We want a robot for our showroom and the fairs: a man-like figure on wheels that rolls up to people, turns its head to them, speaks, lets them type on its chest and hands them things with one arm and a claw. One operator drives it by radio from nearby, indoors, on level floors. We need one a year. Our training workshop builds and repairs it, so think plain machines, spares from a catalogue, and batteries a trainee can change. Aim for about €7,000 in material, bought parts and outside work, without our own hours.

It should stand 1.4 to 1.8 m tall, weigh under 80 kg, and with the arm lowered be no more than 600 mm wide and 750 mm long. Half a metre a second is fast enough. It has to last four hours of a normal show on one charge. The keyboard is one we have: 322 x 137 mm and 17 mm thick, with its touchpad. People use it standing, so keep the keys between 1.0 and 1.3 m up. The claw carries 0.5 kg, takes anything from a business card to a 60 mm tin, and offers it 0.8 to 1.1 m above the floor. The head turns at least 50 degrees each way.

Visitors will pull at it. It mustn't tip when somebody pulls the wrist sideways with 100 N, wherever the arm is, and a twisted head or arm mustn't break a gear. A finger caught behind the claw as it opens should feel less than 50 N. I want a stop button that can be reached from the keyboard and another at the back. Switched off, it must stay where it stands, but one person must be able to push it away.

## Design

**What the visitors do to it**

The masses and the centre of gravity are estimates until the robot is weighed: 68 kg, with its centre 548 mm up, 170 mm behind the drive axle and 177 mm inside the side tipping line. Three cases size most of it: the 100 N pull at the wrist, 0.5 kg in the claw, and starting and stopping a tall body.

**Keeping a tall figure upright**

1. *Two driven wheels in the toes, two castors in the heels.* A single rear castor would be simpler. But the tipping line would then run inward and leave about 110 mm: 68 × 9.81 × 0.11 = 73 Nm, or 82 N at a wrist 0.9 m up. That fails even with the arm low. Two castors, 386 mm apart and in line with the tyres, give 68 × 9.81 × 0.177 = 118 Nm.

2. *Lead batteries, low and at the back.* A show draws 50 W on average, so four hours take 200 Wh. Two 12 V, 18 Ah batteries hold 432 Wh nominal, of which about 300 are usable. Lithium would be lighter, but it costs more, and here 10.8 kg low down is useful.

3. *Gentle drives, with a skid under each toe.* A 175 mm wheel at 60 rpm runs at 0.55 m/s; the control board limits that to 0.5 m/s forward and 0.25 m/s backward. Reaching 0.5 m/s in 1 s takes 68 × 0.5 = 34 N, and rolling perhaps 20 N more. Current limits hold each motor at 4 Nm, or 91 N for both. A table sets that figure: backed against a 1.1 m bar table, 8 Nm a motor would give 183 × 1.1 = 201 Nm and lift the castors against the weight's 113 Nm, while 4 Nm give 8 ÷ 0.0875 × 1.1 = 101 Nm. On open floor the castors lift only above 200 N (68 × 9.81 × 0.170 ÷ 0.548). If they ever do lift, polyamide skids 6 mm off the floor and 65 mm ahead of the axle catch the robot.

**Getting power into a foot**

4. *Motors in the base band, chains down to the wheels.* Gearheads on the axles would take 108 of the 126 mm between the feet and stand in the open. A 1:1 06B chain on 13-tooth sprockets keeps them inside. Even at the motor's unrestricted 14 Nm it pulls 14 ÷ 0.0199 = 700 N, against the standard's 8.9 kN breaking load. A jack screw tightens it over 10 mm of slot.

5. *An axle in one bored housing.* Both 6202 bearings sit in one bore, so they are in line without fitting. The housing and a folded web tie two 4 mm steel cheeks into a box.

6. *Spring brakes with hand levers.* Two brakes of 5 Nm hold 114 N at the floor with the power off. Pulling both levers frees the wheels. A switch beside each lever keeps the drives dead meanwhile.

**A frame inside, a skin outside**

7. *Four leaning tubes carry the chest; thin sheet closes the body.* A moulded shell would need moulds for one robot. Folded 1.2 mm DC01 needs no tooling, and our workshop can bend and weld it itself, which serves the price. Chest, spacer, body deck and frame meet at one waist joint with four M6 screws.

8. *Printed feet and head.* Their many small bevelled facets would mean a great deal of welding and grinding. PA12 covers with 3 mm walls are bought as prints, without tooling. They carry no wheel load.

9. *The keyboard sets the chest.* It needs 322 mm of width, so the chest is 372 mm wide. The desk slopes at 62 degrees, which puts the keys 1.10 to 1.18 m up.

**One joint, built twice**

10. *Neck and shoulder share a unit.* The payload asks 0.5 × 9.81 × 0.447 = 2.2 Nm at the shoulder, and the arm about as much again: 4.5 Nm. A 2 Nm worm motor straight on the shaft fails. Through a 3:1 toothed belt it gives 5.7 Nm after losses, at 6 rpm, and the worm holds without power. Shared pieces halve the set-ups and the spares.

11. *A slip hub protects the worm.* Someone who forces the arm makes it slip at 7.2 Nm; the head slips at 2.5 Nm. But the arm mustn't rise too far, whoever lifts it. With the head's 60 degrees each way it would reach 15 degrees above level, with the wrist 1.237 m up, and the robot would tip at 118 ÷ 1.237 = 95 N. So a second stop screw in the shoulder ends the rise just below level: 118 ÷ 1.14 = 104 N. The shoulder's upper buffer and reed switch sit closer to suit, in holes that both drive plates have.

12. *A hollow spindle on two 6005 bearings.* Cables run through its 18 mm bore. The sideways pull gives 100 × 0.354 = 35 Nm, or 710 N on each bearing at 50 mm spacing, with 100 N along the shaft: small for a 6005, rated about 6.5 kN static. At the hub's mouth the 30 mm arm tube sees 31.8 Nm ÷ 1,390 mm³ = 23 MPa, and the edge of its bolt hole at most about 90; 6061-T6 yields at about 240.

**A claw that lets go of fingers**

13. *One actuator, two jaws.* Its 200 N is shared by two levers: 100 × 16 ÷ 74 = 22 N at each pad before friction. The pads open to 70 mm and meet before the stroke ends, so a card is held.

14. *A spring behind the actuator.* The actuator shuts the claw against solid stops, but opens it only against a spring of about 21 N, rising to little over 30 N. A finger behind a jaw pushes the actuator back.

**Wiring that survives trainees**

15. Power units sit on one aluminium panel that spreads their heat. The shell's wiring ends in two keyed plugs inside the body's hatch. On the control board each kind of two-pole lead has its own connector pitch. Either stop button drops the contactor for all motors, and only the start button brings it back.

**How it is made**

- Body, band, chest, hatches: DC01, laser-cut, the outer panels' edges broken by hand, folded and welded where needed, painted.
- Chassis, cheeks, brackets: S235, laser-cut and folded. Posts, rails, castor legs: sawn square tube.
- Axles: C45, turned, with milled keyseats.
- Housings, spindles, pulleys, arm hub, arm tube: 6061, turned, then milled. Wrist block: 6061, milled. Jaws: 7075, milled.
- Feet, head, crest: laser-sintered PA12, filled and painted.
- Waist spacer (acetal), windows and strips (acrylic), felt ring, electronics panel and head plate (aluminium 5052): laser-cut.
- Control and lamp boards: FR4. The claw's relief spring: coiled from spring steel.
- Bought: gearmotors, actuator, wheels, castors, bearings, chains, belts, batteries, drivers, switches and fasteners.

**Order of assembly**

1. Weld and paint the frame, the body with its band, and the chest.
2. Bolt on heels, castor legs and wheel units, then the motors, and join the chains.
3. Fit and wire the electronics panel.
4. Lower the body over the frame, shim and screw its band, and put in its two plugs.
5. Lay the waist spacer on the deck, screw the control board to the deck, lower the chest round it, and drive the waist screws through the roof.
6. Fit neck and shoulder units through the chest hatch, then arm and head.
7. Lift in the batteries, strap and plug them, and close the hatches. Later battery changes need only the body's hatch.

**Check against the brief**

- Height: met, 1,596 mm. Width and length with the arm lowered: met, 504 and 653 mm with it 45 degrees down; the length is to be checked again with the contact strips on.
- Mass: 68 kg estimated against 80; to be weighed.
- Speed: met, 0.5 m/s forward, as limited for the contact strips. Four hours: met by calculation; to be tested.
- Keyboard and key height: met, 322 mm on a 372 mm chest, with the keys 1.10 to 1.18 m up.
- Payload and grip: met by calculation. The shoulder has 5.7 Nm for 4.5, and even without power the pads hold 14 N by friction against the payload's 4.9 N. Opening 70 mm, offering height 0.70 to 1.11 m: met.
- Head: met, 60 degrees each way.
- 100 N at the wrist: not shown yet. By calculation the robot takes 132 N with the arm 45 degrees down and 104 N with it at its upper stop. That margin is thin while the mass is an estimate, so it needs a pull test at that stop before it meets visitors. First its centre must be measured, and the sum repeated with the castors swung inward on their 17 mm trail. With its centre where it is estimated, it must weigh at least 100 × 1.14 ÷ (9.81 × 0.177) = 66 kg; if it is lighter, it needs ballast on the chassis.
- Chest wall under that pull: the 1.2 mm sheet round the shoulder's reinforcing plate may yield locally. Its stress must be worked out before release, and the wall braced if that is too high; then to be tested.
- Overload of head and arm: met by the slip hubs, which let go at 2.4 Nm or less, below the worm motors' 3 Nm peak. Finger force: about 40 N by calculation, at the wrist block's rim 12.5 mm from the jaw's pivot (32 × 16 ÷ 12.5); to be tested.
- Two stop buttons: met, one on the chest's right wall beside the keyboard and one on the back. Holding when off: met on level floors, with 114 N of braking. Pushing: about 50 N, to be tested.
- Price: not costed. Own sheet work, lead batteries, one joint design and no moulds serve it, but material, bought parts and outside work must be priced against the €7,000 before release.
- Battery change: met, 5.4 kg each with a handle and a keyed plug, behind four screws and a strap. Catalogue spares: suppliers for motors, actuator and slip hubs are still to be named.
- Radio and speech: receiver, player and speaker are in the model; range and loudness are to be tested.

Remaining limits: there is no bumper or distance sensor, so the operator must keep it in sight. Contact strips on toes and heels must stop the drives. From the limited speeds, 0.5 m/s forward and 0.25 m/s backward, the brakes need 68 × 0.5² ÷ 2 ÷ 114 = 75 mm and 19 mm, and the 597 mm long feet leave 153 of the 750 mm; whether the rest covers the brakes' delay and the strips' own thickness is to be tested. The strips' depth, their fixing on the bevelled feet and their leads into the drives' enable line are still to be worked out. Backed against a 1.1 m bar table, the motors reach 101 of the 113 Nm that lift the castors. That is close, so it needs a trial against such a table, and another of starting on carpet. When it's pushed across a slope with its brakes released, its tail swings downhill.

The model that follows doesn't yet have the contact strips, and they hold up its release. The limits on current and speed are settings, to be made before the first drive.

design.py (build123d, millimetres) builds the pieces and their assembly, and ends with product, the parts list, where each made piece names the folder of its shop programs. Its other words: bodies: what moves as one, the first standing still; joins: how the copies of a body hold; joints: a tree, each at 0 in the pose drawn; after: joints that move first; stops: copies that meet at the end of a range; loops: pins that close a linkage; couples: gears, screws, belts and cables; rolls: how it runs on the floor; springs: their two ends; cables: drawn only; order: each copy with the way it comes from, and how far; show: about six seconds of the product at work; along: threaded on before the wire is fixed; carries: the load of its use; yearly: how many are made in a year; spec: the ratings, loads, sizes and flows of such a product; drives: what moves each axis; tools: tool points with their payload. Part 1 of 4:

FILE: design.py
"""Wheeled show robot with a keyboard chest, a turning head and one arm with a claw. x is its left, -y its front."""
import functools
import math

from build123d import *


# ---- Stock and fits
SKIN, SKIN_BEND = 1.2, 1.5  # body sheet and its inner radius
SEAM = 0.07  # how far an edge stands back from a weld seam
LIGHT, PLATE, HEAVY = 2, 3, 4  # plates and brackets
WALL = 3  # printed covers
SLIP = 0.03  # off a shaft that slides in
TIGHT = 0.01  # on a bearing's journal, k6
PILOT_PLAY, SHEET_PLAY, PRINT_PLAY = 0.2, 0.4, 0.6  # on the diameter: in a machined, a laser-cut and a printed hole
PIN_GRIP = 0.02  # off a dowel's reamed hole
EASE, EDGE_BREAK = 0.5, 0.3  # lead-in chamfer; on spacers and on the skin's cut edges
# The skin's panels are too large for the tumbler, so their blanks are brushed by hand before folding; edge=0 gives a panel as the laser leaves it
CLEAR = {3: 3.4, 4: 4.5, 5: 5.5, 6: 6.6}  # ISO 273 medium
PITCH = {3: 0.5, 4: 0.7, 5: 0.8, 6: 1}
CLINCH = {3: (4.2, 6.3, 1.5), 4: (5.4, 7.9, 2), 6: (8.7, 11, 4)}  # hole, body, height
SIDES = (1, -1)  # left, right

# ---- Base band and body. A ring is half width, half depth, width of the corner facet, height; the back mirrors the front
CORNER_SLOPE = 0.5
BODY_RINGS = [(177, 269, 53, 434), (101, 139, 14, 983)]
COLLAR = (BODY_RINGS[0][0] + SKIN + 0.05, BODY_RINGS[0][1] + SKIN + 0.05, 54)  # the band's panels are fitted to the body's rim, and welded to it
BAND_RINGS = [(216, 297, 81, 297), (216, 297, 81, 384), (*COLLAR, 421), (*COLLAR, 442)]
BAND_SIDE_SCREWS = [(-11, 330), (46, 315)]  # y, z
BAND_CORNER_SCREW = (18, 315)  # from the side, z
LAMP_Z, LAMP_D = 885, 30
PANEL_HOLE, RING_NUT_H = 22.3, 5  # IEC 60947-5-1 devices of 22 mm
KEY_NOTCH, KEY_LUG = (3.2, 24.1), (3, 23.7, 1.1)  # that standard's notch and the device's lug: width, size across the hole, length
BODY_HATCH_Z = 600
BODY_OPENING, BODY_HATCH, BODY_HATCH_SCREWS = (194, 160, 282), (208, 170, 316), (130, 302)  # width below, width above, length
DEVICE_Z, DEVICE_STEP = 790, 48  # main switch, stop button and charge socket on the back

# ---- Pods and their grilles
POD_FOOT, POD_HEAD = 549, 937  # z on the body
POD_LOW, POD_HIGH = (211, 585), (162, 919)  # x, z of the outer face
POD_BACK_IN = 11  # the back stands in from the front's mirror image
GRILLE_LINE = [(-213, POD_FOOT), (-152, 829), (-142, POD_HEAD)]  # y, z
GRILLE_HOLE, GRILLE_PITCH, GRILLE_RIM = 4.5, 10, 4.5
VENT_Z, VENT_D, VENT_SQUARE, VENT_FLANGE = 690, 74, 71.5, 4  # 80 mm fan and speaker behind the pods

# ---- Frame
CHASSIS_Z, CHASSIS_RIM = 299, 339
CHASSIS_PLAY, CHASSIS_RELIEF = 3, 7  # inside the band, all round; between two rims
BAND_SHIM = (14, 20)  # a pack of slotted shims, 1 to 5 thick as the gap turns out, pushed up behind each band screw once the band is on
DECK_Z = CHASSIS_Z + PLATE
TUBE, TUBE_WALL, TUBE_R = 20, 1.5, 2.5
POST_FOOT_X, POST_HEAD_X, POST_Y = 154, 78, 114
WAIST_Z, WAIST_GAP = BODY_RINGS[1][3], 5
WAIST_PLATE_Z = WAIST_Z - LIGHT - PLATE
WAIST_PLATE, WAIST_BOLTS = (184, 260), (160, 114)
WAIST_WAY, WAIST_WAY_Y = 44, 80  # for the cables
WAIST_GROMMET, GROMMET_LIP = 36, (1.5, 2)  # its hole; how far its lips reach over the sheet, and their thickness
WAIST_LEADS = [(6, 9, -4), (8, -7, -4), (4, 1, 9)]  # diameter, and x, y in the grommet
WAIST_WINDOW, DECK_WINDOW = (96, 128), (76, 110)  # under the control board
POST_RISE = WAIST_PLATE_Z - DECK_Z
POST_LEAN = math.degrees(math.atan2(POST_FOOT_X - POST_HEAD_X, POST_RISE))
POST_LENGTH = math.hypot(POST_FOOT_X - POST_HEAD_X, POST_RISE)
RAIL_YS, RAIL_LENGTH = (80, 174), 400  # the rear one lies over the castor legs

# ---- Batteries and power electronics
BATTERY, BATTERY_Y, BATTERY_GAP = (77, 181, 167), 140, 1
BATTERY_POLE, BATTERY_HANDLE = (22, -78), (20, 116, 28, 5)  # x, y; width, length, height, thickness
STRAP = (25, 1.2)
TRAY_Z, TRAY_RIM, TRAY_WINDOW = DECK_Z + TUBE, 25, (100, 92)
TRAY_PLAY, TRAY_RELIEF = 2.5, 5
BATTERY_Z = TRAY_Z + LIGHT
RIVET_NUT, RIVET_HEAD = (7, 12), (10, 1)  # M5: shank and head
PANEL_Y = -POST_Y + TUBE / 2 + RIVET_HEAD[1] + LIGHT
PANEL_ZS, PANEL_BOLT_ZS = (440, 880), (460, 860)
UNITS = {  # size, and x, z of each on the panel
    "Wheel driver": ((64, 100, 26), [(58, 510), (-58, 510)]),
    "Contactor": ((36, 70, 34), [(0, 510)]),
    "Fuse block": ((70, 76, 28), [(0, 630)]),
    "Main fuse": ((36, 76, 24), [(62, 630)]),
    "Converter": ((40, 66, 22), [(-64, 630)]),
    "Terminal strip": ((56, 76, 18), [(-34, 745)]),
    "Speech unit": ((50, 76, 20), [(36, 745)]),
    "Shunt regulator": ((94, 66, 34), [(0, 832)])}
UNIT_EAR, UNIT_EAR_T, POLE_H = 12, 2, 5
POLES = {  # x, z of the terminals from the unit's middle
    "Wheel driver": [(0, -28), (-16, 28), (16, 28)],  # motor, supply, signals
    "Contactor": [(9, 14), (-9, 14), (0, -14)],
    "Fuse block": [(x, z) for z in (-17, 17) for x in (-26, -9, 9, 26)] + [(0, 0), (-26, 0), (26, 0)],
    "Main fuse": [(0, -17), (9, 17), (-9, 17)],
    "Converter": [(0, -13), (-10, 13), (10, 13)],
    "Terminal strip": [(x, z) for z in (-17, 17) for x in (-18, 0, 18)] + [(0, 0), (-18, 0), (18, 0)],
    "Speech unit": [(-15, -17), (15, -17), (0, 17)],
    "Shunt regulator": [(26, -12)]}
SOCKET_PLATE, SOCKET_PLATE_Z = (216, 44), 710  # across the rear posts, just inside the hatch
PLUG_XS = {"left battery": 58, "right battery": -58, "switch": -24, "shell": 24}
PANEL_SOCKET, PLUG, PLUG_NOSE, PLUG_BOOT = (29, 5, 20), (22, 26), (18, 8, 1), (14, 17)  # flange, its height, depth; diameter and length; with pitch

# ---- Feet: side view (y, z) and plan (x, y) of the left one, with the radius of each corner
SOLE_Z, FOOT_INNER_X, FOOT_BEVEL = 26, 63, 13
HEEL_SOLE_Z = 58  # behind the arch
FOOT_SPLIT, FOOT_GAP = -44, 0.8  # between toe and heel
PEG, PEG_BOSS, PEG_AT = (8, 9), (22, 10), (203, 250)  # on the heel, carries the toe's outer wall; x, z
FOOT_PROFILE = [(-275, 142, 25), (-127, 223, 80), (-106, 320, 0), (190, 320, 0), (322, 137, 34)]
FOOT_PLAN = [(FOOT_INNER_X, -297, 0), (254, -297, 0), (213, -30, 12), (186, -30, 2), (186, 105, 60), (255, 335, 0), (FOOT_INNER_X, 335, 0)]
FOOT_REACH = 400  # beyond the foot, every way
ARCH_Y, ARCH_WIDTH, ARCH_TOP = 78, 114, 139
TOE_WASHER = (6.4, 18, 1.6)  # ISO 7093 M6
TOE_SLEEVE = (6.4, 10, WALL)  # takes the screw's force through the nylon
WHEEL_WAY, WHEEL_WAY_BACK = (44, 148), 5  # in the sole, and its middle behind the axle
HEEL_LUGS, LUG_D, LUG_H = [(177, 52), (92, 52), (185, 134), (92, 134)], 14, 12

# ---- Wheel units, x on the left side; inside the toes
WHEEL_D, TYRE_X, TYRE_W = 175, 171, 40  # as far out as the toe can be drawn over it
AXLE_Y, AXLE_Z = -169, WHEEL_D / 2
CHEEK_XS, CHEEK_FLANGE = (66, 149), 32
CHEEK_TOP, CHEEK_BOLT_X, CHEEK_BOLT_YS = (-66, 42), 20, (-50, 16)
CHEEK_LINE = [(42, 246), (-110, 31), (-256, 31), (-256, 118), (-98, 205), (-66, 260)]  # y, z
WEB_RUN, WEB_IN, WEB_FLANGE = (51, 252), 4, 24  # the web that boxes two cheeks: along their rear edge, and in from it
WEB_BOLT_IN, WEB_BOLT_STEP = 15, 85
SKID, SKID_STUD, SKID_GAP = (28, 34), 10, 6  # under each toe, against pitching forward: diameter and height; its height over the floor
SKID_Y, SKID_PLATE = -234, (42, 40)
WHEEL_BEARING = (15, 35, 11, 21.4, 22)  # 6202, sealed: bore, outside, width, and where the two rings part
HOUSING_D, HOUSING_PCD, HOUSING_CLOCK, HOUSING_TAP = 106, 92, 13, 12
HOUSING_L, HOUSING_WAY, HOUSING_FLOOR = CHEEK_XS[1] - CHEEK_XS[0] - HEAVY, 29, 2
HOUSING_PILOT, HOUSING_PILOT_L = 45, 3.5
HOUSING_WINDOW = (60, 35, 11)  # for sprocket and chain: across, along the axle, corner radius
CIRCLIP, CIRCLIP_GROOVE, END_PLAY = (30, 1.5), (37, 1.6), 0.2  # DIN 472 35 x 1.5
BEARING_XS = (CHEEK_XS[0] + HEAVY + HOUSING_FLOOR, CHEEK_XS[1] - HOUSING_FLOOR - WHEEL_BEARING[2])
COLLAR_D, COLLAR_L, SPACER_L, HUB_L = 20, 10, 18, 40
SPROCKET_TEETH, SPROCKET_D, TOOTH_W = 13, 43, 5.3  # ISO 606 06B-1
SPROCKET_BORE, SPROCKET_L, SPROCKET_HUB = 16, 25, 28
CHAIN_PITCH, CHAIN_LINKS = 9.525, 80
ROLLER_D, LINK_H, CHAIN_INNER, CHAIN_W, CHAIN_PIN = 6.35, 8.2, 5.7, 11, (3.3, 13.5)
SPROCKET_R = CHAIN_PITCH / 2 / math.sin(math.pi / SPROCKET_TEETH)
SPROCKET_X = BEARING_XS[0] + WHEEL_BEARING[2] + COLLAR_L
CHAIN_X = SPROCKET_X + SPROCKET_L - TOOTH_W / 2
CHAIN_SPAN = (CHAIN_LINKS - SPROCKET_TEETH) * CHAIN_PITCH / 2
CHAIN_WAY, CHAIN_WAY_Y = (24, 92), -52  # in the chassis; it passes the joining link, whose clip faces outward
HUB_X = BEARING_XS[1] + WHEEL_BEARING[2] + SPACER_L
KEY, KEY_DEPTH, KEY_L = 5, 3, 18  # DIN 6885 A
AXLE_L, AXLE_TAP = HUB_X + HUB_L - 1 - BEARING_XS[0], 16
AXLE_KEYS = [(SPROCKET_X + SPROCKET_L / 2 - BEARING_XS[0], SPROCKET_BORE), (HUB_X + HUB_L / 2 - 6 - BEARING_XS[0], WHEEL_BEARING[0])]  # middle, shaft
END_WASHER = (6.6, 24, 2)

# ---- Wheel motors and castors
MOTOR_X, MOTOR_Y = 73, -10
MOTOR_Z = AXLE_Z + math.sqrt(CHAIN_SPAN ** 2 - (MOTOR_Y - AXLE_Y) ** 2)
CHAIN_RISE = math.degrees(math.asin((MOTOR_Z - AXLE_Z) / CHAIN_SPAN))
MOTOR_D, MOTOR_L, BRAKE_D, BRAKE_L = 53, 125, 48, 36
GEARHEAD, GEARHEAD_L, GEARHEAD_BOLTS, GEARHEAD_PILOT = 60, 54, 46, 28
RELEASE_PIN, RELEASE_YOKE, RELEASE_STEM, RELEASE_SWING = 6, (12, 2.5, 30), (8, 100), 12  # the brake's hand lever; yoke: width, thickness, depth
RELEASE_WAY = (10, 28)  # in the chassis
RELEASE_SWITCH, RELEASE_PLUNGER = (17, 10, 20), (3, 37)  # under the brake: along the lever, along the motor, across; diameter, from the pins
BRACKET_FOOT_X, BRACKET_W, BRACKET_BOLT_X, BRACKET_BOLTS = 25, 66, 45, 44
TENSION, SLOT_WASHER, JACK_L = 10, (6.4, 12, 1.6), 45  # the jack screw lifts the motor so far in its slots; ISO 7089 M6
CASTOR_X, CASTOR_Y, CASTOR_H = 193, 280, 68  # in the heel's outer corner, on the tyres' track; its wheel swings under the heel's rim
CASTOR_D, CASTOR_W, CASTOR_TRAIL, CASTOR_RACE = 50, 20, 17, 34
CASTOR_PLATE, CASTOR_BOLTS = (66, 52), (46, 34)  # the leg's two plates have the same
LEG_TUBE, LEG_VENT = (25, 2, 4), 6  # side, wall, corner radius
LEG_TOP, LEG_PLATE_T = (160, RAIL_YS[1]), 5
LEG_RISE = CHASSIS_Z - CASTOR_H - 2 * LEG_PLATE_T
LEG_RUN, LEG_SPLAY = math.dist((CASTOR_X, CASTOR_Y), LEG_TOP), math.degrees(math.atan2(CASTOR_X - LEG_TOP[0], CASTOR_Y - LEG_TOP[1]))
LEG_LEAN, LEG_LENGTH = math.degrees(math.atan2(LEG_RUN, LEG_RISE)), math.hypot(LEG_RUN, LEG_RISE)

# ---- Chest
CHEST_Z = WAIST_Z + WAIST_GAP
CHEST_X, CHEST_WAIST_X, ROOF_X = 185, 101, 94  # half widths
CHEST_CREASE = 1082
CHEST_LINE = [(-137, CHEST_Z), (-202, 1070), (-130, 1208), (-125, 1273), (-82, 1309)]  # y, z from the waist up the front
EAVES_Z, ROOF_Z = CHEST_LINE[3][1], CHEST_LINE[4][1]
CHEST_BACK, CHEST_HATCH_Z = 137, 1166
CHEST_OPENING, CHEST_HATCH, CHEST_HATCH_SCREWS = (264, 160), (306, 172), (288, 120)
KEYBOARD, KEYBOARD_UP = (322, 137, 17), 0.52  # its middle, as a share of the slope
KEY_ROWS, KEY_COLUMNS, KEY_STEP, KEY_FIELD = 5, 14, (18, 19), (-26, -13)
TOUCHPAD = (44, 86)
KEYBOARD_SCREWS, KEYBOARD_WAY = (160, 90), 14
STRIP, STRIP_AT = (128, 14, 2), (-151, 1152)
CHEST_STOP_AT, START_AT = (-63, 1154), (11, 1154)  # y, z on the right wall, within reach from the keyboard
DRIVER_WAY = 11  # in the roof, under the head, over each waist screw

# ---- Control board: it stands on the body's deck, and the chest comes down round it
CONTROL_BOARD, CONTROL_Y, CONTROL_SCREWS = (140, 110), -30, (130, 100)
BOARD_T, BOARD_HOLE, STANDOFF_L = 1.6, 3.2, 20
BOARD_WAY = (CONTROL_BOARD[1] + 8, CONTROL_BOARD[0] + 8)  # in the chest's floor
# Worm motors, grip, lamps and reed switches all have two poles, so each kind has a series of its own pitch, and no lead fits where it does harm
SOCKET_HEIGHTS = {"VH": 7, "Micro-Fit": 9, "XH": 7, "PH": 6, "ZH": 4.5}  # where the lead enters its plug
SOCKETS = {  # x, y, series
    "supply": (-42, 46, "VH"), "body": (24, 46, "XH"),
    "head motor": (-63, 30, "XH"), "head left": (-63, 6, "ZH"), "head right": (-63, -10, "ZH"), "head angle": (-63, -28, "XH"),
    "shoulder angle": (63, 30, "XH"), "shoulder low": (63, 12, "ZH"), "shoulder high": (63, -8, "ZH"), "shoulder motor": (63, -30, "XH"),
    "right lamps": (-55, -48, "PH"), "left lamps": (-45, -48, "PH"), "receiver": (-32, -48, "XH"), "keyboard": (-15, -48, "XH"),
    "grip": (34, -48, "Micro-Fit")}

# ---- Joint unit for neck and shoulder, z outward from the chest wall's doubler
JOINT_SWING = 60
REED_ANGLE, STOP_ANGLE = 67, 68  # a reed switch closes 6 degrees early, the rubber buffers touch at 65, and the metal stop follows
# The arm's rise ends sooner, so that a pull of 100 N at the wrist can't tip the robot: its buffer touches at 42, and the heads of two screws meet at 44
ARM_RISE, ARM_REED, ARM_BUFFER, ARM_STOP_ANGLE = 40, 47, 53, 59
JOINT_BEARING = (25, 47, 12, 32, 32.6)  # 6005, sealed
NECK_DOUBLER, SHOULDER_DOUBLER = (184, 154), (200, 188)  # each reaches from fold to fold of its wall
JOINT_HOLE, JOINT_WAY, JOINT_PCD = 74, 76, 88  # the pilot's hole in the doubler, and its way through the skin
BARREL_FLANGE, BARREL_FLANGE_T, BARREL_LIP = 100, 8, 5
STOP_TRACK, STOP_SCREW_ANGLE, STOP_TIP = (9, 4.5), 45, 6  # width and depth of the arc that the stop screw's head runs in; room for its tip
BARREL_D, BARREL_L, BARREL_WAY = 66, 62, 41
BARREL_PCD, BARREL_TAP = 57, 12
SPINDLE_FLANGE, SPINDLE_FACE, SPINDLE_PCD = 72, 12, 60
SPINDLE_NECK, SPINDLE_NECK_L = 31, 6
SPINDLE_PILOT, SPINDLE_PILOT_L, SPINDLE_BORE = 30, 2.5, 18
DRIVE_PLATE_R, DRIVE_PLATE_ARM = 49, (110, -28, 42)  # the motor's arm: reach, y of its two edges
SENSOR_D, SENSOR_T, SENSOR_HUB_L, SENSOR_EAR_T = 46, 9, 16, 3
BELT_PITCH, BELT_TEETH, BELT_W = 5, 75, 9  # HTD 375-5M-9
BELT_T, BELT_LINE = 1.7, 0.57  # its back, and its pitch line over the pulley
PULLEY_TEETH, PINION_TEETH = 60, 20
PULLEY_W, PULLEY_HUB, PULLEY_HUB_L = 12, 42, 10
GROOVE_W, GROOVE_DEPTH = 3.2, 2.2
PULLEY_R, PINION_R = (teeth * BELT_PITCH / 2 / math.pi - BELT_LINE for teeth in (PULLEY_TEETH, PINION_TEETH))
BELT_FREE = (BELT_TEETH - (PULLEY_TEETH + PINION_TEETH) / 2) * BELT_PITCH
BELT_SPAN = (BELT_FREE + math.sqrt(BELT_FREE ** 2 - 8 * (PULLEY_R - PINION_R) ** 2)) / 4
PULLEY_Z = -BARREL_L - SENSOR_HUB_L
LOCKNUT_Z, LOCKNUT = PULLEY_Z - PULLEY_W - PULLEY_HUB_L, (38, 7, 1.5)  # KM5: outside, width, pitch
SPINDLE_END = LOCKNUT_Z - 10
SPINDLE_RELIEF, SPINDLE_FLAT = (22.6, 3), (11.5, 6)  # diameter, width; from the axis, width
SET_SCREW_Z = LOCKNUT_Z + 5.5
TRIP_R, BUFFER_ANGLE = 39, 76  # circle of striker, magnet, reed switches and buffers
STRIKER, BUFFER, REED = (5, 16), (10, 9), (-17.5, 7.5)
MAGNET, MAGNET_SUNK = (6, 3), 1
WORM_BOX, WORM_BOX_Y, WORM_CAN = (42, 60, 35), 8, (31, 57)
WORM_BOLTS, BELT_TENSION = (32, 48), 4  # the screws stand clear of pinion and belt
WORM_SHAFT = (8, 29, 3.5)  # diameter, length, flat
PINION_FLANGE, PINION_SCREW_Z = (36, 1), -10
SLIP_COLLAR, SLIP_SLEEVE, SLIP_LINING = (28, 8), 14, 1
SLIP_PLATE, SLIP_SPRING, SLIP_NUT = 2, (25, 0.7, 1.5), (22, 6)  # two disc springs: diameter, thickness, height as set; across flats, height
FELT = (112, 124, 9)  # soft felt, squeezed 13% by the head

# ---- Head
HEAD_Z, HEAD_SEAM, HEAD_TOP = ROOF_Z - PLATE + SPINDLE_FACE, 1438, 1593
HEAD_ROUND = 18
HEAD_FLOOR = 7  # the bowl's floor, which carries the head on the spindle
HEAD_SOCKET, HEAD_PEG = 5, 2.5  # under the floor the stop screw's tip clocks the bowl, and on it a peg clocks the plate
HEAD_LIP, HEAD_PLAY = 16, 0.8  # the dome's lip in the bowl; each of the two prints may be 0.7 off in length
DOME_BOSS, DOME_BOSS_PLAY = (12, 10), 0.3  # diameter and length; the four stand out of the lip, centre the dome and take the screws' pull
NOSE, JOWL, TEMPLE, NAPE = (21, -203), (82, -155), (158, 25), (89, 171)  # plan
JAW_Z, CHIN_Z, BROW_Z, CROWN = 1342, 1403, 1446, (23, -64, 1581)
SIDE_FACET = [(*JOWL, BROW_Z), (*TEMPLE, BROW_Z), CROWN]
HEAD_FACETS = [  # three points of each facet on the left half
    *([(*a, JAW_Z), (*b, JAW_Z), (*a, BROW_Z)] for a, b in zip([(0, NOSE[1]), NOSE, JOWL, TEMPLE, NAPE], [NOSE, JOWL, TEMPLE, NAPE, (0, NAPE[1])])),
    [(0, NOSE[1], CHIN_Z), (*NOSE, CHIN_Z), (*JOWL, JAW_Z)],
    [(0, JOWL[1], JAW_Z), (*JOWL, JAW_Z), (0, -82, HEAD_Z)],
    [(*JOWL, JAW_Z), (*TEMPLE, JAW_Z), (55, -69, HEAD_Z)],
    [(*TEMPLE, JAW_Z), (*NAPE, JAW_Z), (101, 23, HEAD_Z)],
    [(0, NAPE[1], JAW_Z), (*NAPE, JAW_Z), (0, 110, HEAD_Z)],
    [(0, NOSE[1], 1467), (*NOSE, 1467), CROWN],
    [(*NOSE, 1467), (*JOWL, BROW_Z + 7), (CROWN[0] + 3, *CROWN[1:])],
    SIDE_FACET,
    [(*TEMPLE, 1461), (*NAPE, 1495), (59, 7, 1568)],
    [CROWN, (64, 5, 1563), (23, 34, HEAD_TOP + 5)],
    [(0, *CROWN[1:]), CROWN, (0, 0, HEAD_TOP)],
    [(0, NAPE[1], 1504), (*NAPE, 1504), (0, 62, HEAD_TOP)]]
CREST_W, CREST_T, CREST_END = 33, 3, 46
SLIT, SLIT_SUNK, SLIT_RIM = (135, 13, 3), 1.5, 3
SLIT_AT = (1, 10)  # along the brow from its middle, and up the facet
LAMP_BOARD, LAMP_BOARD_Y, LAMP_SOCKET = (96, 26), 8, (41, 5)
LAMP_SCREWS, LAMP_BOSS = (44, 7), (7, 14)
HEAD_PLATE_D, HEAD_PLATE_TAIL = 84, (40, 84)
NECK_GROMMET, NECK_LEADS = 14, [(4, -3, -1.5), (4, 3, -1.5), (3, 0, 3.5)]  # its hole; diameter and x, y of each lead
RECEIVER, RECEIVER_Y = (34, 26, 14), 66

SHOULDER_Y, SHOULDER_Z = 34, 1145
ARM_X, ARM_TILT, ARM_REACH = 228, 45, 379
ARM_HUB_X, ARM_HUB_L = CHEST_X - PLATE + SPINDLE_FACE, 54
ARM_TUBE, ARM_START, ARM_BOLT_AT = (30, 3), 8, 25  # diameter and wall; its end and its bolt, from the shoulder's axis
TUBE_SEAT, TUBE_END = 29.5, 29.4  # the sockets, and the tube's turned ends
COUNTERBORE = (9.5, 5)

# ---- Claw, x along the arm from the wrist block's mouth
WRIST, WRIST_SOCKET = (50, 59, 55), 16
WRIST_POCKET = (23, 55, 28.6, 3)  # depth, two widths, corner radius
WRIST_BEVEL = 1  # round the outside of the mouth
JAW_W, JAW_T, JAW_SWING = 28, 6, 25.5  # the pads meet at 25.2 degrees, and are squeezed for the rest
JAW_LINE = [(3, 20, 8), (13, 55, 23), (50, 58, 19), (64, 37, 7), (82, 51, 0)]  # corners of its middle line, with their radii; the fourth is the knee
JAW_PAD, JAW_PAD_RUNS = (26, 2), (14, 16)  # width and thickness; it is wrapped round the knee, so far before and behind its corner
JAW_PIVOT, JAW_BOSS, JAW_ROOT, PIVOT_D, PIVOT_L = (-10, 16), 15, 3.2, 5, 50
LEVER, LEVER_T, LEVER_TILT, CROSS_PIN = (22, 11), 9.5, 13, (4, 28)
CROSS_PIN_X = JAW_PIVOT[0] + JAW_PIVOT[1] * math.tan(math.radians(LEVER_TILT))
GRIP_STROKE, GRIP_POINT = 7.2, 68  # of the rod, from open to shut; between the pads
ACTUATOR_D, ACTUATOR_L, ROD_D = 20, 72, 8
ACTUATOR_NOSE, ACTUATOR_EYE = -22, -102
# The actuator pulls the claw shut against the front ends of two slots in the arm tube, and pushes it open only against a spring.
RELIEF_SPRING = {"wire": 1.6, "outer": 21.6, "active_coils": 5.5, "free_length": 58, "fitted_length": 44}  # 1.5 N/mm
RELIEF_PIN, RELIEF_SLOT_W = 4, 4.1  # the pins at the spring's two ends
SEAT_PIN_X = ACTUATOR_EYE - RELIEF_PIN - RELIEF_SPRING["fitted_length"]


# ---- Places
def spot(point, way, across=None):
    """A place whose z points along way."""
    return Plane(origin=point, z_dir=way, x_dir=across).location


def grid(wide, high, y=0):
    return [Pos(a * wide / 2, y + b * high / 2) for a in SIDES for b in SIDES]


def circle_of(d, count=4, start=0):
    return [Rot(0, 0, start + k * 360 / count) * Pos(d / 2, 0) for k in range(count)]


def under(places, depth):
    """The same places on the far side of so much metal, facing the other way."""
    return [place * Pos(0, 0, -depth) * FLIP for place in places]


def between(a, b, z):
    """The point at height z on the line from a to b; the height is the last coordinate."""
    return tuple(p + (q - p) * (z - a[-1]) / (b[-1] - a[-1]) for p, q in zip(a, b))


def ring(wide, deep, corner, z):
    """The eight corners of a plan, anticlockwise from the right end of the front."""
    half = [(corner - wide, -deep), (wide - corner, -deep), (wide, corner * CORNER_SLOPE - deep), (wide, deep - corner * CORNER_SLOPE)]
    return [(s * x, s * y, z) for s in SIDES for x, y in half]


def facet(low, high, k):
    return [low[k % 8], low[(k + 1) % 8], high[(k + 1) % 8], high[k % 8]]


def on_body(k, across, z):
    """A place on the outside of the body's front (0), left (2) or back (4), with y up the slope."""
    wide, deep = between(*BODY_RINGS, z)[:2]
    a, b, c, _ = map(Vector, facet(*BODY, k))
    point = {0: (across, -deep, z), 2: (wide, across, z), 4: (across, deep, z)}[k]
    return spot(point, (b - a).cross(c - b), b - a) * Pos(0, 0, SKIN)


def on_axis(side, x, y=AXLE_Y, z=AXLE_Z):
    """A place on a wheel's or motor's axis, z outward and x forward."""
    return spot((side * x, y, z), (side, 0, 0), (0, -1, 0))


def post_x(z):
    return between((POST_FOOT_X, DECK_Z), (POST_HEAD_X, WAIST_PLATE_Z), z)[0]


def on_panel(x, z):
    return spot((x, PANEL_Y, z), (0, 1, 0), (-1, 0, 0))


def head_plane(points):
    a, b, c = map(Vector, points)
    way = (b - a).cross(c - a)
    return Plane(origin=a, x_dir=b - a, z_dir=way if way.dot(a - Vector(0, 0, HEAD_SEAM)) > 0 else -way)


def mirrored(points):
    return [(-x, y, z) for x, y, z in points]


FLIP, ABOUT = Rot(180, 0, 0), Rot(0, 0, 180)
BOTH = [Location(), ABOUT]

# Band and frame
BAND, BODY = [ring(*r) for r in BAND_RINGS], [ring(*r) for r in BODY_RINGS]
CORNER_WAY = (Vector(BAND[0][1]) - Vector(BAND[0][2])).normalized()
CORNER_POINT = Vector(*BAND[0][2][:2], BAND_CORNER_SCREW[1]) + CORNER_WAY * BAND_CORNER_SCREW[0]
BAND_SCREWS = [spot((s * BAND_RINGS[0][0], s * y, z), (s, 0, 0)) * Pos(0, 0, SKIN) for s in SIDES for y, z in BAND_SIDE_SCREWS]
BAND_SCREWS += [spot((a * CORNER_POINT.X, b * CORNER_POINT.Y, CORNER_POINT.Z), (a * CORNER_SLOPE, -b, 0)) * Pos(0, 0, SKIN) for a in SIDES
    for b in SIDES]
BAND_SHIMS = [spot((place * Pos(0, 0, -SKIN - CHASSIS_PLAY)).position, place.z_axis.direction, (0, 0, 1)) for place in BAND_SCREWS]
BAND_TAPS = [place * Pos(0, 0, -SKIN - CHASSIS_PLAY) for place in BAND_SCREWS]
POSTS = [Rot(0, 0, 90 - 90 * a) * Pos(POST_FOOT_X, b * POST_Y, DECK_Z) * Rot(0, -POST_LEAN, 0) for a in SIDES for b in SIDES]
WAIST_SCREWS = [Pos(0, 0, CHEST_Z + LIGHT) * p for p in grid(*WAIST_BOLTS)]
WAIST_NUTS = under(WAIST_SCREWS, CHEST_Z + LIGHT - WAIST_PLATE_Z)
BATTERIES = [Pos(s * (BATTERY[0] + BATTERY_GAP) / 2, BATTERY_Y, BATTERY_Z) for s in SIDES]
PANEL_SCREWS = [on_panel(s * post_x(z), z) for s in SIDES for z in PANEL_BOLT_ZS]
PANEL_NUTS = [place * Pos(0, 0, -LIGHT) for place in PANEL_SCREWS]
UNIT_PLACES = {name: [on_panel(*at) for at in places] for name, (_, places) in UNITS.items()}
UNIT_SCREWS = [place * Pos(0, s * (UNITS[name][0][1] - UNIT_EAR) / 2, UNIT_EAR_T) for name in UNITS for place in UNIT_PLACES[name] for s in SIDES]
UNIT_NUTS = under(UNIT_SCREWS, UNIT_EAR_T + LIGHT)
SOCKET_FACE = spot((0, POST_Y - TUBE / 2, SOCKET_PLATE_Z), (0, 1, 0), (-1, 0, 0))
PANEL_SOCKETS = {name: SOCKET_FACE * Pos(-x, 0) * Rot(0, 0, 180 * ("battery" in name)) for name, x in PLUG_XS.items()}  # y is the way its cable leaves
PLUGS = {name: place * Pos(0, 0, PANEL_SOCKET[1]) for name, place in PANEL_SOCKETS.items()}

# Feet and wheel drives
CHEEK_SCREWS = [Pos(s * (x + CHEEK_BOLT_X), y, DECK_Z) for s in SIDES for x in CHEEK_XS for y in CHEEK_BOLT_YS]
CHEEK_NUTS = under(CHEEK_SCREWS, PLATE + HEAVY)
HOUSINGS = [on_axis(s, CHEEK_XS[0] + HEAVY) * Rot(0, 0, s * CHAIN_RISE) for s in SIDES]  # x along the chain
GROOVE_Z = HOUSING_FLOOR - END_PLAY - CIRCLIP_GROOVE[1]
CIRCLIPS = [housing * Pos(0, 0, GROOVE_Z) for housing in HOUSINGS]
WEB_WAY = (Vector(0, *CHEEK_LINE[0]) - Vector(0, *CHEEK_LINE[1])).normalized()
WEBS = [spot(Vector(s * (CHEEK_XS[0] + HEAVY), *CHEEK_LINE[1]) + WEB_WAY * sum(WEB_RUN) / 2, WEB_WAY * -s, (s, 0, 0)) * Pos(0, WEB_IN) for s in SIDES]
WEB_HOLES = [spot((HOUSING_L, WEB_BOLT_IN, k * WEB_BOLT_STEP), (1, 0, 0)) for k in (-1, 0, 1)]
WEB_SCREWS = [web * p * Pos(0, 0, HEAVY) for web in WEBS for p in WEB_HOLES]
WEB_NUTS = under(WEB_SCREWS, HEAVY + LIGHT)
WHEEL_BEARINGS = [on_axis(s, x) for s in SIDES for x in BEARING_XS]
TOE_WASHERS = [on_axis(s, FOOT_INNER_X) * p * FLIP for s in SIDES for p in circle_of(HOUSING_PCD, start=-s * HOUSING_CLOCK)]
TOE_SLEEVES = [place * Pos(0, 0, -WALL) for place in TOE_WASHERS]
TOE_SCREWS = [place * Pos(0, 0, TOE_WASHER[2]) for place in TOE_WASHERS]
HOUSING_SCREWS = [on_axis(s, CHEEK_XS[1] + HEAVY) * p for s in SIDES for p in circle_of(HOUSING_PCD, start=-s * HOUSING_CLOCK)]
AXLES, MOTORS = [on_axis(s, BEARING_XS[0]) for s in SIDES], [on_axis(s, MOTOR_X, MOTOR_Y, MOTOR_Z) for s in SIDES]
SPROCKETS = [on_axis(s, SPROCKET_X, *at) for s in SIDES for at in ((AXLE_Y, AXLE_Z), (MOTOR_Y, MOTOR_Z))]
SHAFT_KEYS = [(SPROCKET_X + SPROCKET_L / 2, AXLE_Y, AXLE_Z, SPROCKET_BORE), (BEARING_XS[0] + AXLE_KEYS[1][0], AXLE_Y, AXLE_Z, AXLE_KEYS[1][1]),
    (SPROCKET_X + SPROCKET_L / 2, MOTOR_Y, MOTOR_Z, SPROCKET_BORE)]
KEYS = [spot((s * x, y - d / 2 + KEY_DEPTH, z), (0, -1, 0), (1, 0, 0)) for s in SIDES for x, y, z, d in SHAFT_KEYS]
END_WASHERS = [place for s in SIDES for place in (on_axis(s, HUB_X + HUB_L), on_axis(s, SPROCKET_X + SPROCKET_L, MOTOR_Y, MOTOR_Z))]
END_SCREWS = [place * Pos(0, 0, END_WASHER[2]) for place in END_WASHERS]
CHAINS = [spot((s * CHAIN_X, AXLE_Y, AXLE_Z), (1, 0, 0), (0, MOTOR_Y - AXLE_Y, MOTOR_Z - AXLE_Z)) for s in SIDES]
MOTOR_WASHERS = [motor * Pos(0, 0, HEAVY) * p for motor in MOTORS for p in grid(GEARHEAD_BOLTS, GEARHEAD_BOLTS)]
MOTOR_SCREWS = [place * Pos(0, 0, SLOT_WASHER[2]) for place in MOTOR_WASHERS]
RELEASE_PIVOT = Pos(GEARHEAD / 2 + MOTOR_L - BRAKE_L / 2, 0, -GEARHEAD_L / 2)
RELEASES = [spot((motor * RELEASE_PIVOT).position, (1, 0, 0), (0, 0, -1)) for motor in MOTORS]  # x down the stem
BRACKET_SCREWS = [Pos(s * BRACKET_BOLT_X, MOTOR_Y + b * BRACKET_BOLTS / 2, CHASSIS_Z) * FLIP for s in SIDES for b in SIDES]
JACK_HOLES = [Pos(s * BRACKET_BOLT_X, MOTOR_Y, CHASSIS_Z) * FLIP for s in SIDES]
JACK_SCREWS = [place * Pos(0, 0, CHASSIS_Z + JACK_L - MOTOR_Z + GEARHEAD / 2) for place in JACK_HOLES]
BRACKET_NUTS = under([*BRACKET_SCREWS[:2], JACK_HOLES[0], *BRACKET_SCREWS[2:], JACK_HOLES[1]], PLATE + HEAVY)
CASTORS = [Pos(s * CASTOR_X, CASTOR_Y, CASTOR_H) for s in SIDES]
CASTOR_SCREWS = [castor * Pos(0, 0, -PLATE) * p * FLIP for castor in CASTORS for p in grid(*CASTOR_BOLTS)]
CASTOR_NUTS = under(CASTOR_SCREWS, PLATE + LEG_PLATE_T)
LEGS = [castor * Pos(0, 0, LEG_PLATE_T) * Rot(0, 0, 90 - s * LEG_SPLAY) * Rot(0, -LEG_LEAN, 0) for s, castor in zip(SIDES, CASTORS)]
LEG_TOPS = [Pos(s * LEG_TOP[0], LEG_TOP[1], CHASSIS_Z) for s in SIDES]
LEG_PLATES = [place for castor, top in zip(CASTORS, LEG_TOPS) for place in (castor, top * Pos(0, 0, -LEG_PLATE_T))]
LEG_SCREWS = [top * Pos(0, 0, PLATE) * p for top in LEG_TOPS for p in grid(*CASTOR_BOLTS)]
LEG_NUTS = under(LEG_SCREWS, PLATE + LEG_PLATE_T)
SKIDS = [Pos(s * (CHEEK_XS[0] + HEAVY + SKID_PLATE[0] / 2), SKID_Y, SKID_GAP + SKID[1]) for s in SIDES]
SKID_NUTS = [skid * Pos(0, 0, HEAVY) for skid in SKIDS]
PEG_PLACE = spot((PEG_AT[0], FOOT_SPLIT, PEG_AT[1]), (0, -1, 0))
HEEL_SCREWS = [Pos(s * x, y, DECK_Z) for s in SIDES for x, y in HEEL_LUGS]

# Body
LAMP, STOP, SWITCH, SOCKET = on_body(0, 0, LAMP_Z), *(on_body(4, k * DEVICE_STEP, DEVICE_Z) for k in (0, -1, 1))
VENTS = [turn * on_body(2, 0, VENT_Z) for turn in BOTH]
VENT_NUTS = [vent * p for vent in VENTS for p in grid(VENT_SQUARE, VENT_SQUARE)]
VENT_SCREWS = under(VENT_NUTS, SKIN + VENT_FLANGE)
BODY_DOOR, CHEST_DOOR = on_body(4, 0, BODY_HATCH_Z), spot((0, CHEST_BACK + SKIN, CHEST_HATCH_Z), (0, 1, 0), (-1, 0, 0))
HATCH_SCREWS = [door * Pos(0, 0, SKIN) * p for door, size in ((BODY_DOOR, BODY_HATCH_SCREWS), (CHEST_DOOR, CHEST_HATCH_SCREWS)) for p in grid(*size)]
HATCH_NUTS = under(HATCH_SCREWS, 2 * SKIN)

# Chest
DESK_SLOPE = Vector(0, *CHEST_LINE[2]) - Vector(0, *CHEST_LINE[1])
DESK = spot(Vector(0, *CHEST_LINE[1]) + DESK_SLOPE * KEYBOARD_UP, Vector(1, 0, 0).cross(DESK_SLOPE), (1, 0, 0)) * Pos(0, 0, SKIN)
DESK_SCREWS = under([DESK * p for p in grid(*KEYBOARD_SCREWS)], SKIN)
STRIPS = [spot((s * (CHEST_X + SKIN), *STRIP_AT), (s, 0, 0), DESK_SLOPE) for s in SIDES]
CHEST_STOP, START = (spot((-CHEST_X - SKIN, *at), (-1, 0, 0), (0, -1, 0)) for at in (CHEST_STOP_AT, START_AT))
RING_NUTS = under([LAMP, STOP, SWITCH, SOCKET, CHEST_STOP, START], SKIN) + under(PANEL_SOCKETS.values(), LIGHT)
DRIVER_WAYS = [Pos(0, 0, ROOF_Z) * p for p in grid(*WAIST_BOLTS)]
CONTROL_SEAT = Pos(0, CONTROL_Y) * Rot(0, 0, -90)
CONTROL = Pos(0, 0, WAIST_Z - LIGHT + STANDOFF_L) * CONTROL_SEAT
CONTROL_HOLES = grid(*CONTROL_SCREWS) + [Pos(0, s * CONTROL_SCREWS[1] / 2) for s in SIDES]
STANDOFFS = [Pos(0, 0, WAIST_Z - LIGHT) * CONTROL_SEAT * p for p in CONTROL_HOLES]
BOARD_SCREWS = [place * Pos(0, 0, STANDOFF_L + BOARD_T) for place in STANDOFFS]

# Joint units
NECK, SHOULDER = Pos(0, 0, ROOF_Z - PLATE), spot((CHEST_X - PLATE, SHOULDER_Y, SHOULDER_Z), (1, 0, 0), (0, 1, 0))
JOINTS = [NECK, SHOULDER]
JOINT_SCREWS = [joint * Pos(0, 0, PLATE + SKIN) * p for joint in JOINTS for p in circle_of(JOINT_PCD, start=45)]
JOINT_BEARINGS = [joint * Pos(0, 0, z) for joint in JOINTS for z in (-JOINT_BEARING[2], -BARREL_L)]
DRIVE_FACES = [joint * Pos(0, 0, -BARREL_L - PLATE) for joint in JOINTS]
PLATE_SCREWS = [face * p * FLIP for face in DRIVE_FACES for p in circle_of(BARREL_PCD, 2, 90)]
SENSOR_SCREWS = [face * Pos(0, 0, -SENSOR_EAR_T) * p * FLIP for face in DRIVE_FACES for p in circle_of(BARREL_PCD, 2)]
WORMS = [joint * Pos(-BELT_SPAN, 0, -BARREL_L) for joint in JOINTS]
WORM_SCREWS = [worm * Pos(0, 0, -PLATE) * p * FLIP for worm in WORMS for p in grid(*WORM_BOLTS, WORM_BOX_Y)]
BUFFER_SPOTS = [Rot(0, 0, angle) * Pos(TRIP_R, 0) for angle in (BUFFER_ANGLE, -BUFFER_ANGLE, -ARM_BUFFER)]  # the third is the shoulder's upper one
REED_SPOTS = [Rot(0, 0, 180 + angle) * Pos(TRIP_R, 0) for angle in (REED_ANGLE, -REED_ANGLE, -ARM_REED)]
BUFFERS, REEDS = ([face * spots[k] * FLIP for face, pair in zip(DRIVE_FACES, ((0, 1), (0, 2))) for k in pair] for spots in (BUFFER_SPOTS, REED_SPOTS))
BUFFER_NUTS = under(BUFFERS, PLATE)
STOP_SPOT = circle_of(SPINDLE_PCD, start=STOP_SCREW_ANGLE)[0]
STOP_SCREWS = [joint * STOP_SPOT * Pos(0, 0, SPINDLE_NECK_L) * FLIP for joint in JOINTS]
ARM_STOP_SPOT = Rot(0, 0, STOP_SCREW_ANGLE - ARM_STOP_ANGLE) * Pos(SPINDLE_PCD / 2, 0, BARREL_LIP - STOP_TRACK[1])  # on the floor of the stop track
ARM_STOP = SHOULDER * ARM_STOP_SPOT
SET_SCREWS = [joint * spot((SPINDLE_FLAT[0] + 10, 0, SET_SCREW_Z), (1, 0, 0)) for joint in JOINTS]
PINION_SEATS = [Rot(0, 0, angle) * spot((r + 8, 0, PINION_SCREW_Z), (1, 0, 0)) for angle, r in ((0, WORM_SHAFT[2]), (-90, (WORM_SHAFT[0] - SLIP) / 2))]
PINION_SCREWS = [worm * seat for worm in WORMS for seat in PINION_SEATS]
STRIKER_SPOT, MAGNET_SPOT = Pos(TRIP_R, 0, PULLEY_Z - STRIKER[1] / 2), Pos(-TRIP_R, 0, PULLEY_Z - MAGNET_SUNK)

# Head
HEAD_SCREWS = [Pos(0, 0, HEAD_Z + HEAD_FLOOR + PLATE) * p for p in circle_of(SPINDLE_PCD)]
NAPE_RUN = Vector(*NAPE) - Vector(*TEMPLE)
DOME_SCREWS = [spot((s * p.X, p.Y, HEAD_SEAM - HEAD_LIP / 2), (s * NAPE_RUN.Y, -NAPE_RUN.X, 0)) for s in SIDES
    for p in (Vector(*TEMPLE) + NAPE_RUN * f for f in (0.25, 0.75))]
DOME_INSERTS = [place * Pos(0, 0, -WALL - DOME_BOSS_PLAY) for place in DOME_SCREWS]
BROW_RUN = math.dist(JOWL, TEMPLE)
SLITS = [head_plane(points).location * Pos(BROW_RUN / 2 + SLIT_AT[0], 0) * turn * Pos(0, SLIT_AT[1])
    for turn, points in zip(BOTH, (SIDE_FACET, mirrored(SIDE_FACET)))]
LAMP_BOARDS = [slit * Pos(0, LAMP_BOARD_Y, -LAMP_BOSS[1] - BOARD_T) for slit in SLITS]
LAMP_BOARD_SCREWS = [board * Pos(s * LAMP_SCREWS[0] / 2, LAMP_SCREWS[1]) * FLIP for board in LAMP_BOARDS for s in SIDES]

# Arm and claw
ARM_WAY = Vector(0, -math.sin(math.radians(ARM_TILT)), -math.cos(math.radians(ARM_TILT)))
ARM_HUB = spot((ARM_HUB_X, SHOULDER_Y, SHOULDER_Z), (1, 0, 0), ARM_WAY)
ARM = spot((ARM_X, SHOULDER_Y, SHOULDER_Z), (-1, 0, 0), ARM_WAY)
CLAW = ARM * Pos(ARM_REACH, 0)
ARM_TUBE_L = ARM_REACH - WRIST[0] + WRIST_SOCKET - ARM_START
HUB_SCREWS = [ARM_HUB * Pos(0, 0, ARM_HUB_L - COUNTERBORE[1]) * p for p in circle_of(SPINDLE_PCD, start=45)]
ARM_BOLT = ARM_HUB * Pos(ARM_BOLT_AT, 0, ARM_HUB_L)
HUB_STOP_SPOT = ARM_HUB.inverse() * SHOULDER * Pos(0, 0, SPINDLE_FACE) * STOP_SPOT
EYE_PIN = CLAW * Pos(ACTUATOR_EYE, 0, -ARM_TUBE[0] / 2)
SEAT_PIN = CLAW * Pos(SEAT_PIN_X, 0, -ARM_TUBE[0] / 2)
SPRING_SEAT = CLAW * spot((SEAT_PIN_X + RELIEF_PIN / 2, 0, 0), (1, 0, 0))
JAWS = [CLAW, CLAW * FLIP]
PIVOTS = [CLAW * Pos(JAW_PIVOT[0], s * JAW_PIVOT[1], -PIVOT_L / 2) for s in SIDES]
WRIST_SCREW_X = -WRIST[0] + WRIST_SOCKET / 2
WRIST_SCREWS = [CLAW * spot((WRIST_SCREW_X, y * (TUBE_END / 2 + 8), z * (TUBE_END / 2 + 8)), (0, y, z)) for y, z in ((0, 1), (-1, 0))]


# ---- Features that many pieces share
def sides_of(points):
    return list(zip(points, [*points[1:], points[0]]))


def brush(edges, size):
    """Breaks these cut edges of the sheet that is being built."""
    if size:
        chamfer([edge for edge in edges if edge.length > 2 * SKIN], size)

def folded(facets, out, t=SKIN, radius=SKIN_BEND, gap=SEAM, relief=0, edge=0):
    """A folded sheet. facets: the corners of each flat on one face of the sheet, whose metal lies toward out on the first.
    A flat hangs by a bend on the edge that it shares with an earlier one; all other edges stand back by gap.
    relief: how far the notches beside a bend reach into the flat that it hangs on. edge: the break on the outer face's cut edges."""
    flats = [[Vector(p) for p in points] for points in facets]
    normal = lambda flat: sum((a.cross(b) for a, b in sides_of(flat)), Vector()).normalized()
    if normal(flats[0]).dot(Vector(out)) < 0:
        flats[0].reverse()
    bends = []
    for child, flat in enumerate(flats[1:], 1):
        parent, a, b = next((k, a, b) for k in range(child) for a, b in sides_of(flats[k]) if a in flat and b in flat)
        if (a, b) in sides_of(flat):
            flat.reverse()
        angle = normal(flats[parent]).get_signed_angle(normal(flat), b - a)
        bends.append((parent, child, a, b, angle, (radius if angle > 0 else radius + t) * math.tan(math.radians(abs(angle) / 2))))

    def corner(flat, k):
        sides = [sides_of(flat)[k - 1], sides_of(flat)[k]]
        m, n = (normal(flat).cross(b - a).normalized() for a, b in sides)
        d, e = (next((bend[5] for bend in bends if bend[2] in side and bend[3] in side), gap) for side in sides)
        return flat[k] + (m * (d - m.dot(n) * e) + n * (e - m.dot(n) * d)) / (1 - m.dot(n) ** 2)

    with BuildPart() as sheet:
        for flat in flats:
            outline, up = [corner(flat, k) for k in range(len(flat))], normal(flat)
            cuts = [cut for cut, side in zip(sides_of(outline), sides_of(flat)) if not any(bend[2] in side and bend[3] in side for bend in bends)]
            with BuildPart():
                plate = extrude(Face(Wire.make_polygon(outline)), t, dir=up)
                brush([plate.edges().sort_by_distance((a + b) / 2 + up * t)[0] for a, b in cuts], edge)
        for parent, child, a, b, angle, back in bends:
            along, up = (b - a).normalized(), normal(flats[parent])
            start, end = ([(corner(flats[k], flats[k].index(p)) - a).dot(along) for k in (parent, child)] for p in (a, b))
            p, q = (a + along * s + up.cross(along) * back for s in (max(start), min(end)))
            axis = Axis(p - up * radius, along) if angle > 0 else Axis(p + up * (radius + t), -along)
            revolve(Face(Wire.make_polygon([p, q, q + up * t, p + up * t])), axis, abs(angle))
            for near, k in ((p, a), (q, b)) if relief else ():
                far, inward = corner(flats[parent], flats[parent].index(k)), up.cross(along) * relief
                extrude(Face(Wire.make_polygon([near, far, far + inward, near + inward])), t, dir=up, mode=Mode.SUBTRACT)
    return sheet.part


def rounded(corners, plane=Plane.XY):
    """A face through corners (a, b, radius)."""
    with BuildSketch() as outline:
        face = Face(Wire.make_polygon([(a, b) for a, b, _ in corners]))
        add(face if face.normal_at().Z > 0 else -face)
        for a, b, radius in corners:
            if radius:
                fillet(outline.vertices().sort_by_distance((a, b))[0], radius)
    return plane * outline.sketch


def turned(outline):
    """A round piece about z, from its half section as (diameter, z)."""
    with BuildPart() as piece:
        with BuildSketch(Plane.XZ):
            Polygon(*((d / 2, z) for d, z in outline), align=None)
        revolve(axis=Axis.Z)
    return piece.part


def holes(places, d, depth=2 * HEAVY + 2):
    """Round holes through the sheet at these places, in the piece that is being built."""
    with Locations(*places):
        Cylinder(d / 2, depth, mode=Mode.SUBTRACT)


def key_tab(size, z0, z1, mode=Mode.ADD, at=Pos()):
    """The lug of a 22 mm device, or the notch for it, on the side of +y."""
    wide, across = size[:2]
    reach = across - PANEL_HOLE / 2
    block(wide, reach, z0, z1, mode=mode, at=at * Pos(0, reach / 2))


def device_holes(places):
    """Holes with the key notch of IEC 60947-5-1, so that a switch or socket can't turn with its knob or plug."""
    holes(places, PANEL_HOLE)
    for place in places:
        key_tab(KEY_NOTCH, -HEAVY, HEAVY, Mode.SUBTRACT, place)


def rod(d, z0, z1, mode=Mode.ADD, at=Pos()):
    with Locations(at * Pos(0, 0, (z0 + z1) / 2)):
        Cylinder(d / 2, abs(z1 - z0), mode=mode)


def block(wide, deep, z0, z1, radius=0, mode=Mode.ADD, at=Pos()):
    """An upright box with rounded corners, in the piece that is being built."""
    corners = [(a * wide / 2, b * deep / 2, radius) for a, b in ((-1, -1), (1, -1), (1, 1), (-1, 1))]
    extrude(at * Pos(0, 0, z0) * rounded(corners), z1 - z0, mode=mode)


def other_hand(piece):
    with BuildPart() as twin:
        add(piece)
        mirror(about=Plane.YZ, mode=Mode.REPLACE)
    return twin.part


# ---- Base band: eight folded panels, welded to the body's rim and at the mitres
def band_panel(k, edge):
    with BuildPart() as panel:
        add(folded([facet(low, high, k) for low, high in zip(BAND, BAND[1:])], (*BAND[0][k][:2], 0), edge=edge))
        if k:
            holes(BAND_SCREWS, CLEAR[4])
    return panel.part


def make_band_end(edge=EDGE_BREAK):
    return band_panel(0, edge)


def make_band_side(edge=EDGE_BREAK):
    return band_panel(2, edge)


def make_left_band_corner(edge=EDGE_BREAK):
    return band_panel(1, edge)


def make_right_band_corner(edge=EDGE_BREAK):
    return other_hand(make_left_band_corner(edge))


# ---- Body: a welded pyramid with a pod on each side
def make_body_front(edge=EDGE_BREAK):
    with BuildPart() as panel:
        add(folded([facet(*BODY, k) for k in (0, 1, -1)], (0, -1, 0), edge=edge))
        device_holes([LAMP])
    return panel.part


def tapered(below, above, length, radius):
    """A face that narrows toward +y, as the body's back does."""
    half = [(below / 2, -length / 2, radius), (above / 2, length / 2, radius)]
    return rounded(half + mirrored(half)[::-1])


def make_body_back(edge=EDGE_BREAK):
    with BuildPart() as panel:
        add(folded([facet(*BODY, k) for k in (4, 5, 3)], (0, 1, 0), edge=edge))
        extrude(BODY_DOOR * tapered(*BODY_OPENING, 8), 2 * SKIN, both=True, mode=Mode.SUBTRACT)
        brush(panel.edges(Select.LAST), edge)
        holes(HATCH_NUTS[:4], CLINCH[4][0])
        device_holes([STOP, SWITCH, SOCKET])
    return panel.part


def make_body_side(edge=EDGE_BREAK):
    with BuildPart() as panel:
        add(folded([facet(*BODY, 2)], (1, 0, 0), edge=edge))
        holes(VENTS[:1], VENT_D)
        holes(VENT_NUTS[:4], CLINCH[4][0])
    return panel.part


def waist_sheet(outline, t, bolt, window, way=WAIST_WAY):
    """One layer of the waist joint, with its four bolt holes, a window at the control board and the cable way."""
    with BuildPart() as sheet:
        extrude(outline, t)
        holes(grid(*WAIST_BOLTS), bolt, 3 * t)
        holes([Pos(0, WAIST_WAY_Y)], way, 3 * t)
        block(*window, 0, t, 8, Mode.SUBTRACT, Pos(0, CONTROL_Y))
    return sheet.part


def waist_outline(wide, deep, radius):
    return rounded([(a * wide, b * deep, radius) for a, b in ((-1, -1), (1, -1), (1, 1), (-1, 1))])


def make_body_deck():
    wide, deep, corner, z = BODY_RINGS[1]
    with BuildPart() as deck:
        add(waist_sheet(rounded([(x, y, 0) for x, y, _ in ring(wide - SEAM, deep - SEAM, corner, z)]), LIGHT, CLEAR[6], DECK_WINDOW))
        holes([CONTROL_SEAT * p for p in CONTROL_HOLES], CLINCH[3][0])
    return deck.part


def make_waist_spacer():
    """The dark seam between body and chest."""
    return waist_sheet(waist_outline(CHEST_WAIST_X - 1.5, CHEST_BACK - 1.5, 8), WAIST_GAP, CLEAR[6], BOARD_WAY)


def pod_section():
    """x and z round a pod: from the body, over its outer face, back to the body."""
    flank = lambda z: (between(*BODY_RINGS, z)[0] + SKIN / math.cos(math.atan2(BODY_RINGS[0][0] - BODY_RINGS[1][0], WAIST_Z - BODY_RINGS[0][3])), z)
    return [flank(POD_FOOT), POD_LOW, between(POD_LOW, POD_HIGH, GRILLE_LINE[1][1]), POD_HIGH, flank(POD_HEAD), flank(GRILLE_LINE[1][1])]


def pod_front():
    return [(x, between(*(GRILLE_LINE[:2] if z < GRILLE_LINE[1][1] else GRILLE_LINE[1:]), z)[0], z) for x, z in pod_section()]


def make_left_pod(edge=EDGE_BREAK):
    front = pod_front()
    back = [(x, -between(GRILLE_LINE[0], GRILLE_LINE[2], z)[0] - POD_BACK_IN, z) for x, z in pod_section()]
    with BuildPart() as pod:
        add(folded([[front[1], front[2], front[3], back[3], back[1]], [front[0], front[1], back[1], back[0]],
                    [front[3], front[4], back[4], back[3]], [back[0], back[1], back[3], back[4]]], (1, 0, 0), edge=edge))
    return pod.part


def make_right_pod(edge=EDGE_BREAK):
    return other_hand(make_left_pod(edge))


@functools.cache
def make_left_grille(edge=EDGE_BREAK):
    a, b, c, d, e, f = map(Vector, pod_front())
    with BuildPart() as grille:
        add(folded([[a, b, c, f], [f, c, d, e]], (0, -1, 0), edge=edge))
        for corners in ([a, b, c, f], [f, c, d, e]):
            plane = Plane(origin=f, x_dir=(1, 0, 0), z_dir=(c - f).cross(corners[3] - corners[0]))
            edges = sides_of([plane.to_local_coords(p) for p in corners])
            field = [Vector((i + j % 2 / 2) * GRILLE_PITCH, j * GRILLE_PITCH * math.sin(math.pi / 3)) for i in range(-3, 12) for j in range(-35, 15)]
            inside = [p for p in field if abs(p.Y) > GRILLE_PITCH / 2 and all((q1 - q0).normalized().cross(p - q0).Z > GRILLE_RIM
                for q0, q1 in edges)]
            holes([plane.location * Pos(p) for p in inside], GRILLE_HOLE, 3 * SKIN)
            brush(grille.edges(Select.LAST).group_by(Axis(plane.origin, plane.z_dir))[-1], edge)
    return grille.part


def make_right_grille(edge=EDGE_BREAK):
    return other_hand(make_left_grille(edge))


def hatch(outline, screws, edge):
    with BuildPart() as lid:
        extrude(outline, SKIN)
        brush(lid.edges(), edge)
        holes(grid(*screws), CLEAR[4])
    return lid.part


def make_body_hatch(edge=EDGE_BREAK):
    return hatch(tapered(*BODY_HATCH, 8), BODY_HATCH_SCREWS, edge)


# ---- Chest: front, back, two sides and a floor, welded
def chest_edge():
    """The left edge of the chest, from the waist up the front, over the roof and down the back."""
    waist, chin, desk, eaves, roof = CHEST_LINE
    chin_x = between((CHEST_WAIST_X, CHEST_Z), (CHEST_X, CHEST_CREASE), chin[1])[0]
    return [(CHEST_WAIST_X, *waist), (chin_x, *chin), (CHEST_X, *between(chin, desk, CHEST_CREASE)), (CHEST_X, *desk), (CHEST_X, *eaves),
        (ROOF_X, *roof),
            (ROOF_X, -roof[0], ROOF_Z), (CHEST_X, CHEST_BACK, EAVES_Z), (CHEST_X, CHEST_BACK, CHEST_CREASE), (CHEST_WAIST_X, CHEST_BACK, CHEST_Z)]


def chest_flat(first, last):
    edge = chest_edge()[first:last + 1]
    return edge + mirrored(edge)[::-1]


def joint_opening(joint, d=JOINT_WAY):
    holes([joint], d)
    holes([joint * p for p in circle_of(JOINT_PCD, start=45)], CLEAR[5])


def make_chest_front(edge=EDGE_BREAK):
    with BuildPart() as panel:
        add(folded([chest_flat(1, 3), chest_flat(0, 1), chest_flat(3, 4), chest_flat(4, 5)], (0, -1, 0), edge=edge))
        holes(DESK_SCREWS, CLEAR[4])
        holes([DESK], KEYBOARD_WAY)
    return panel.part
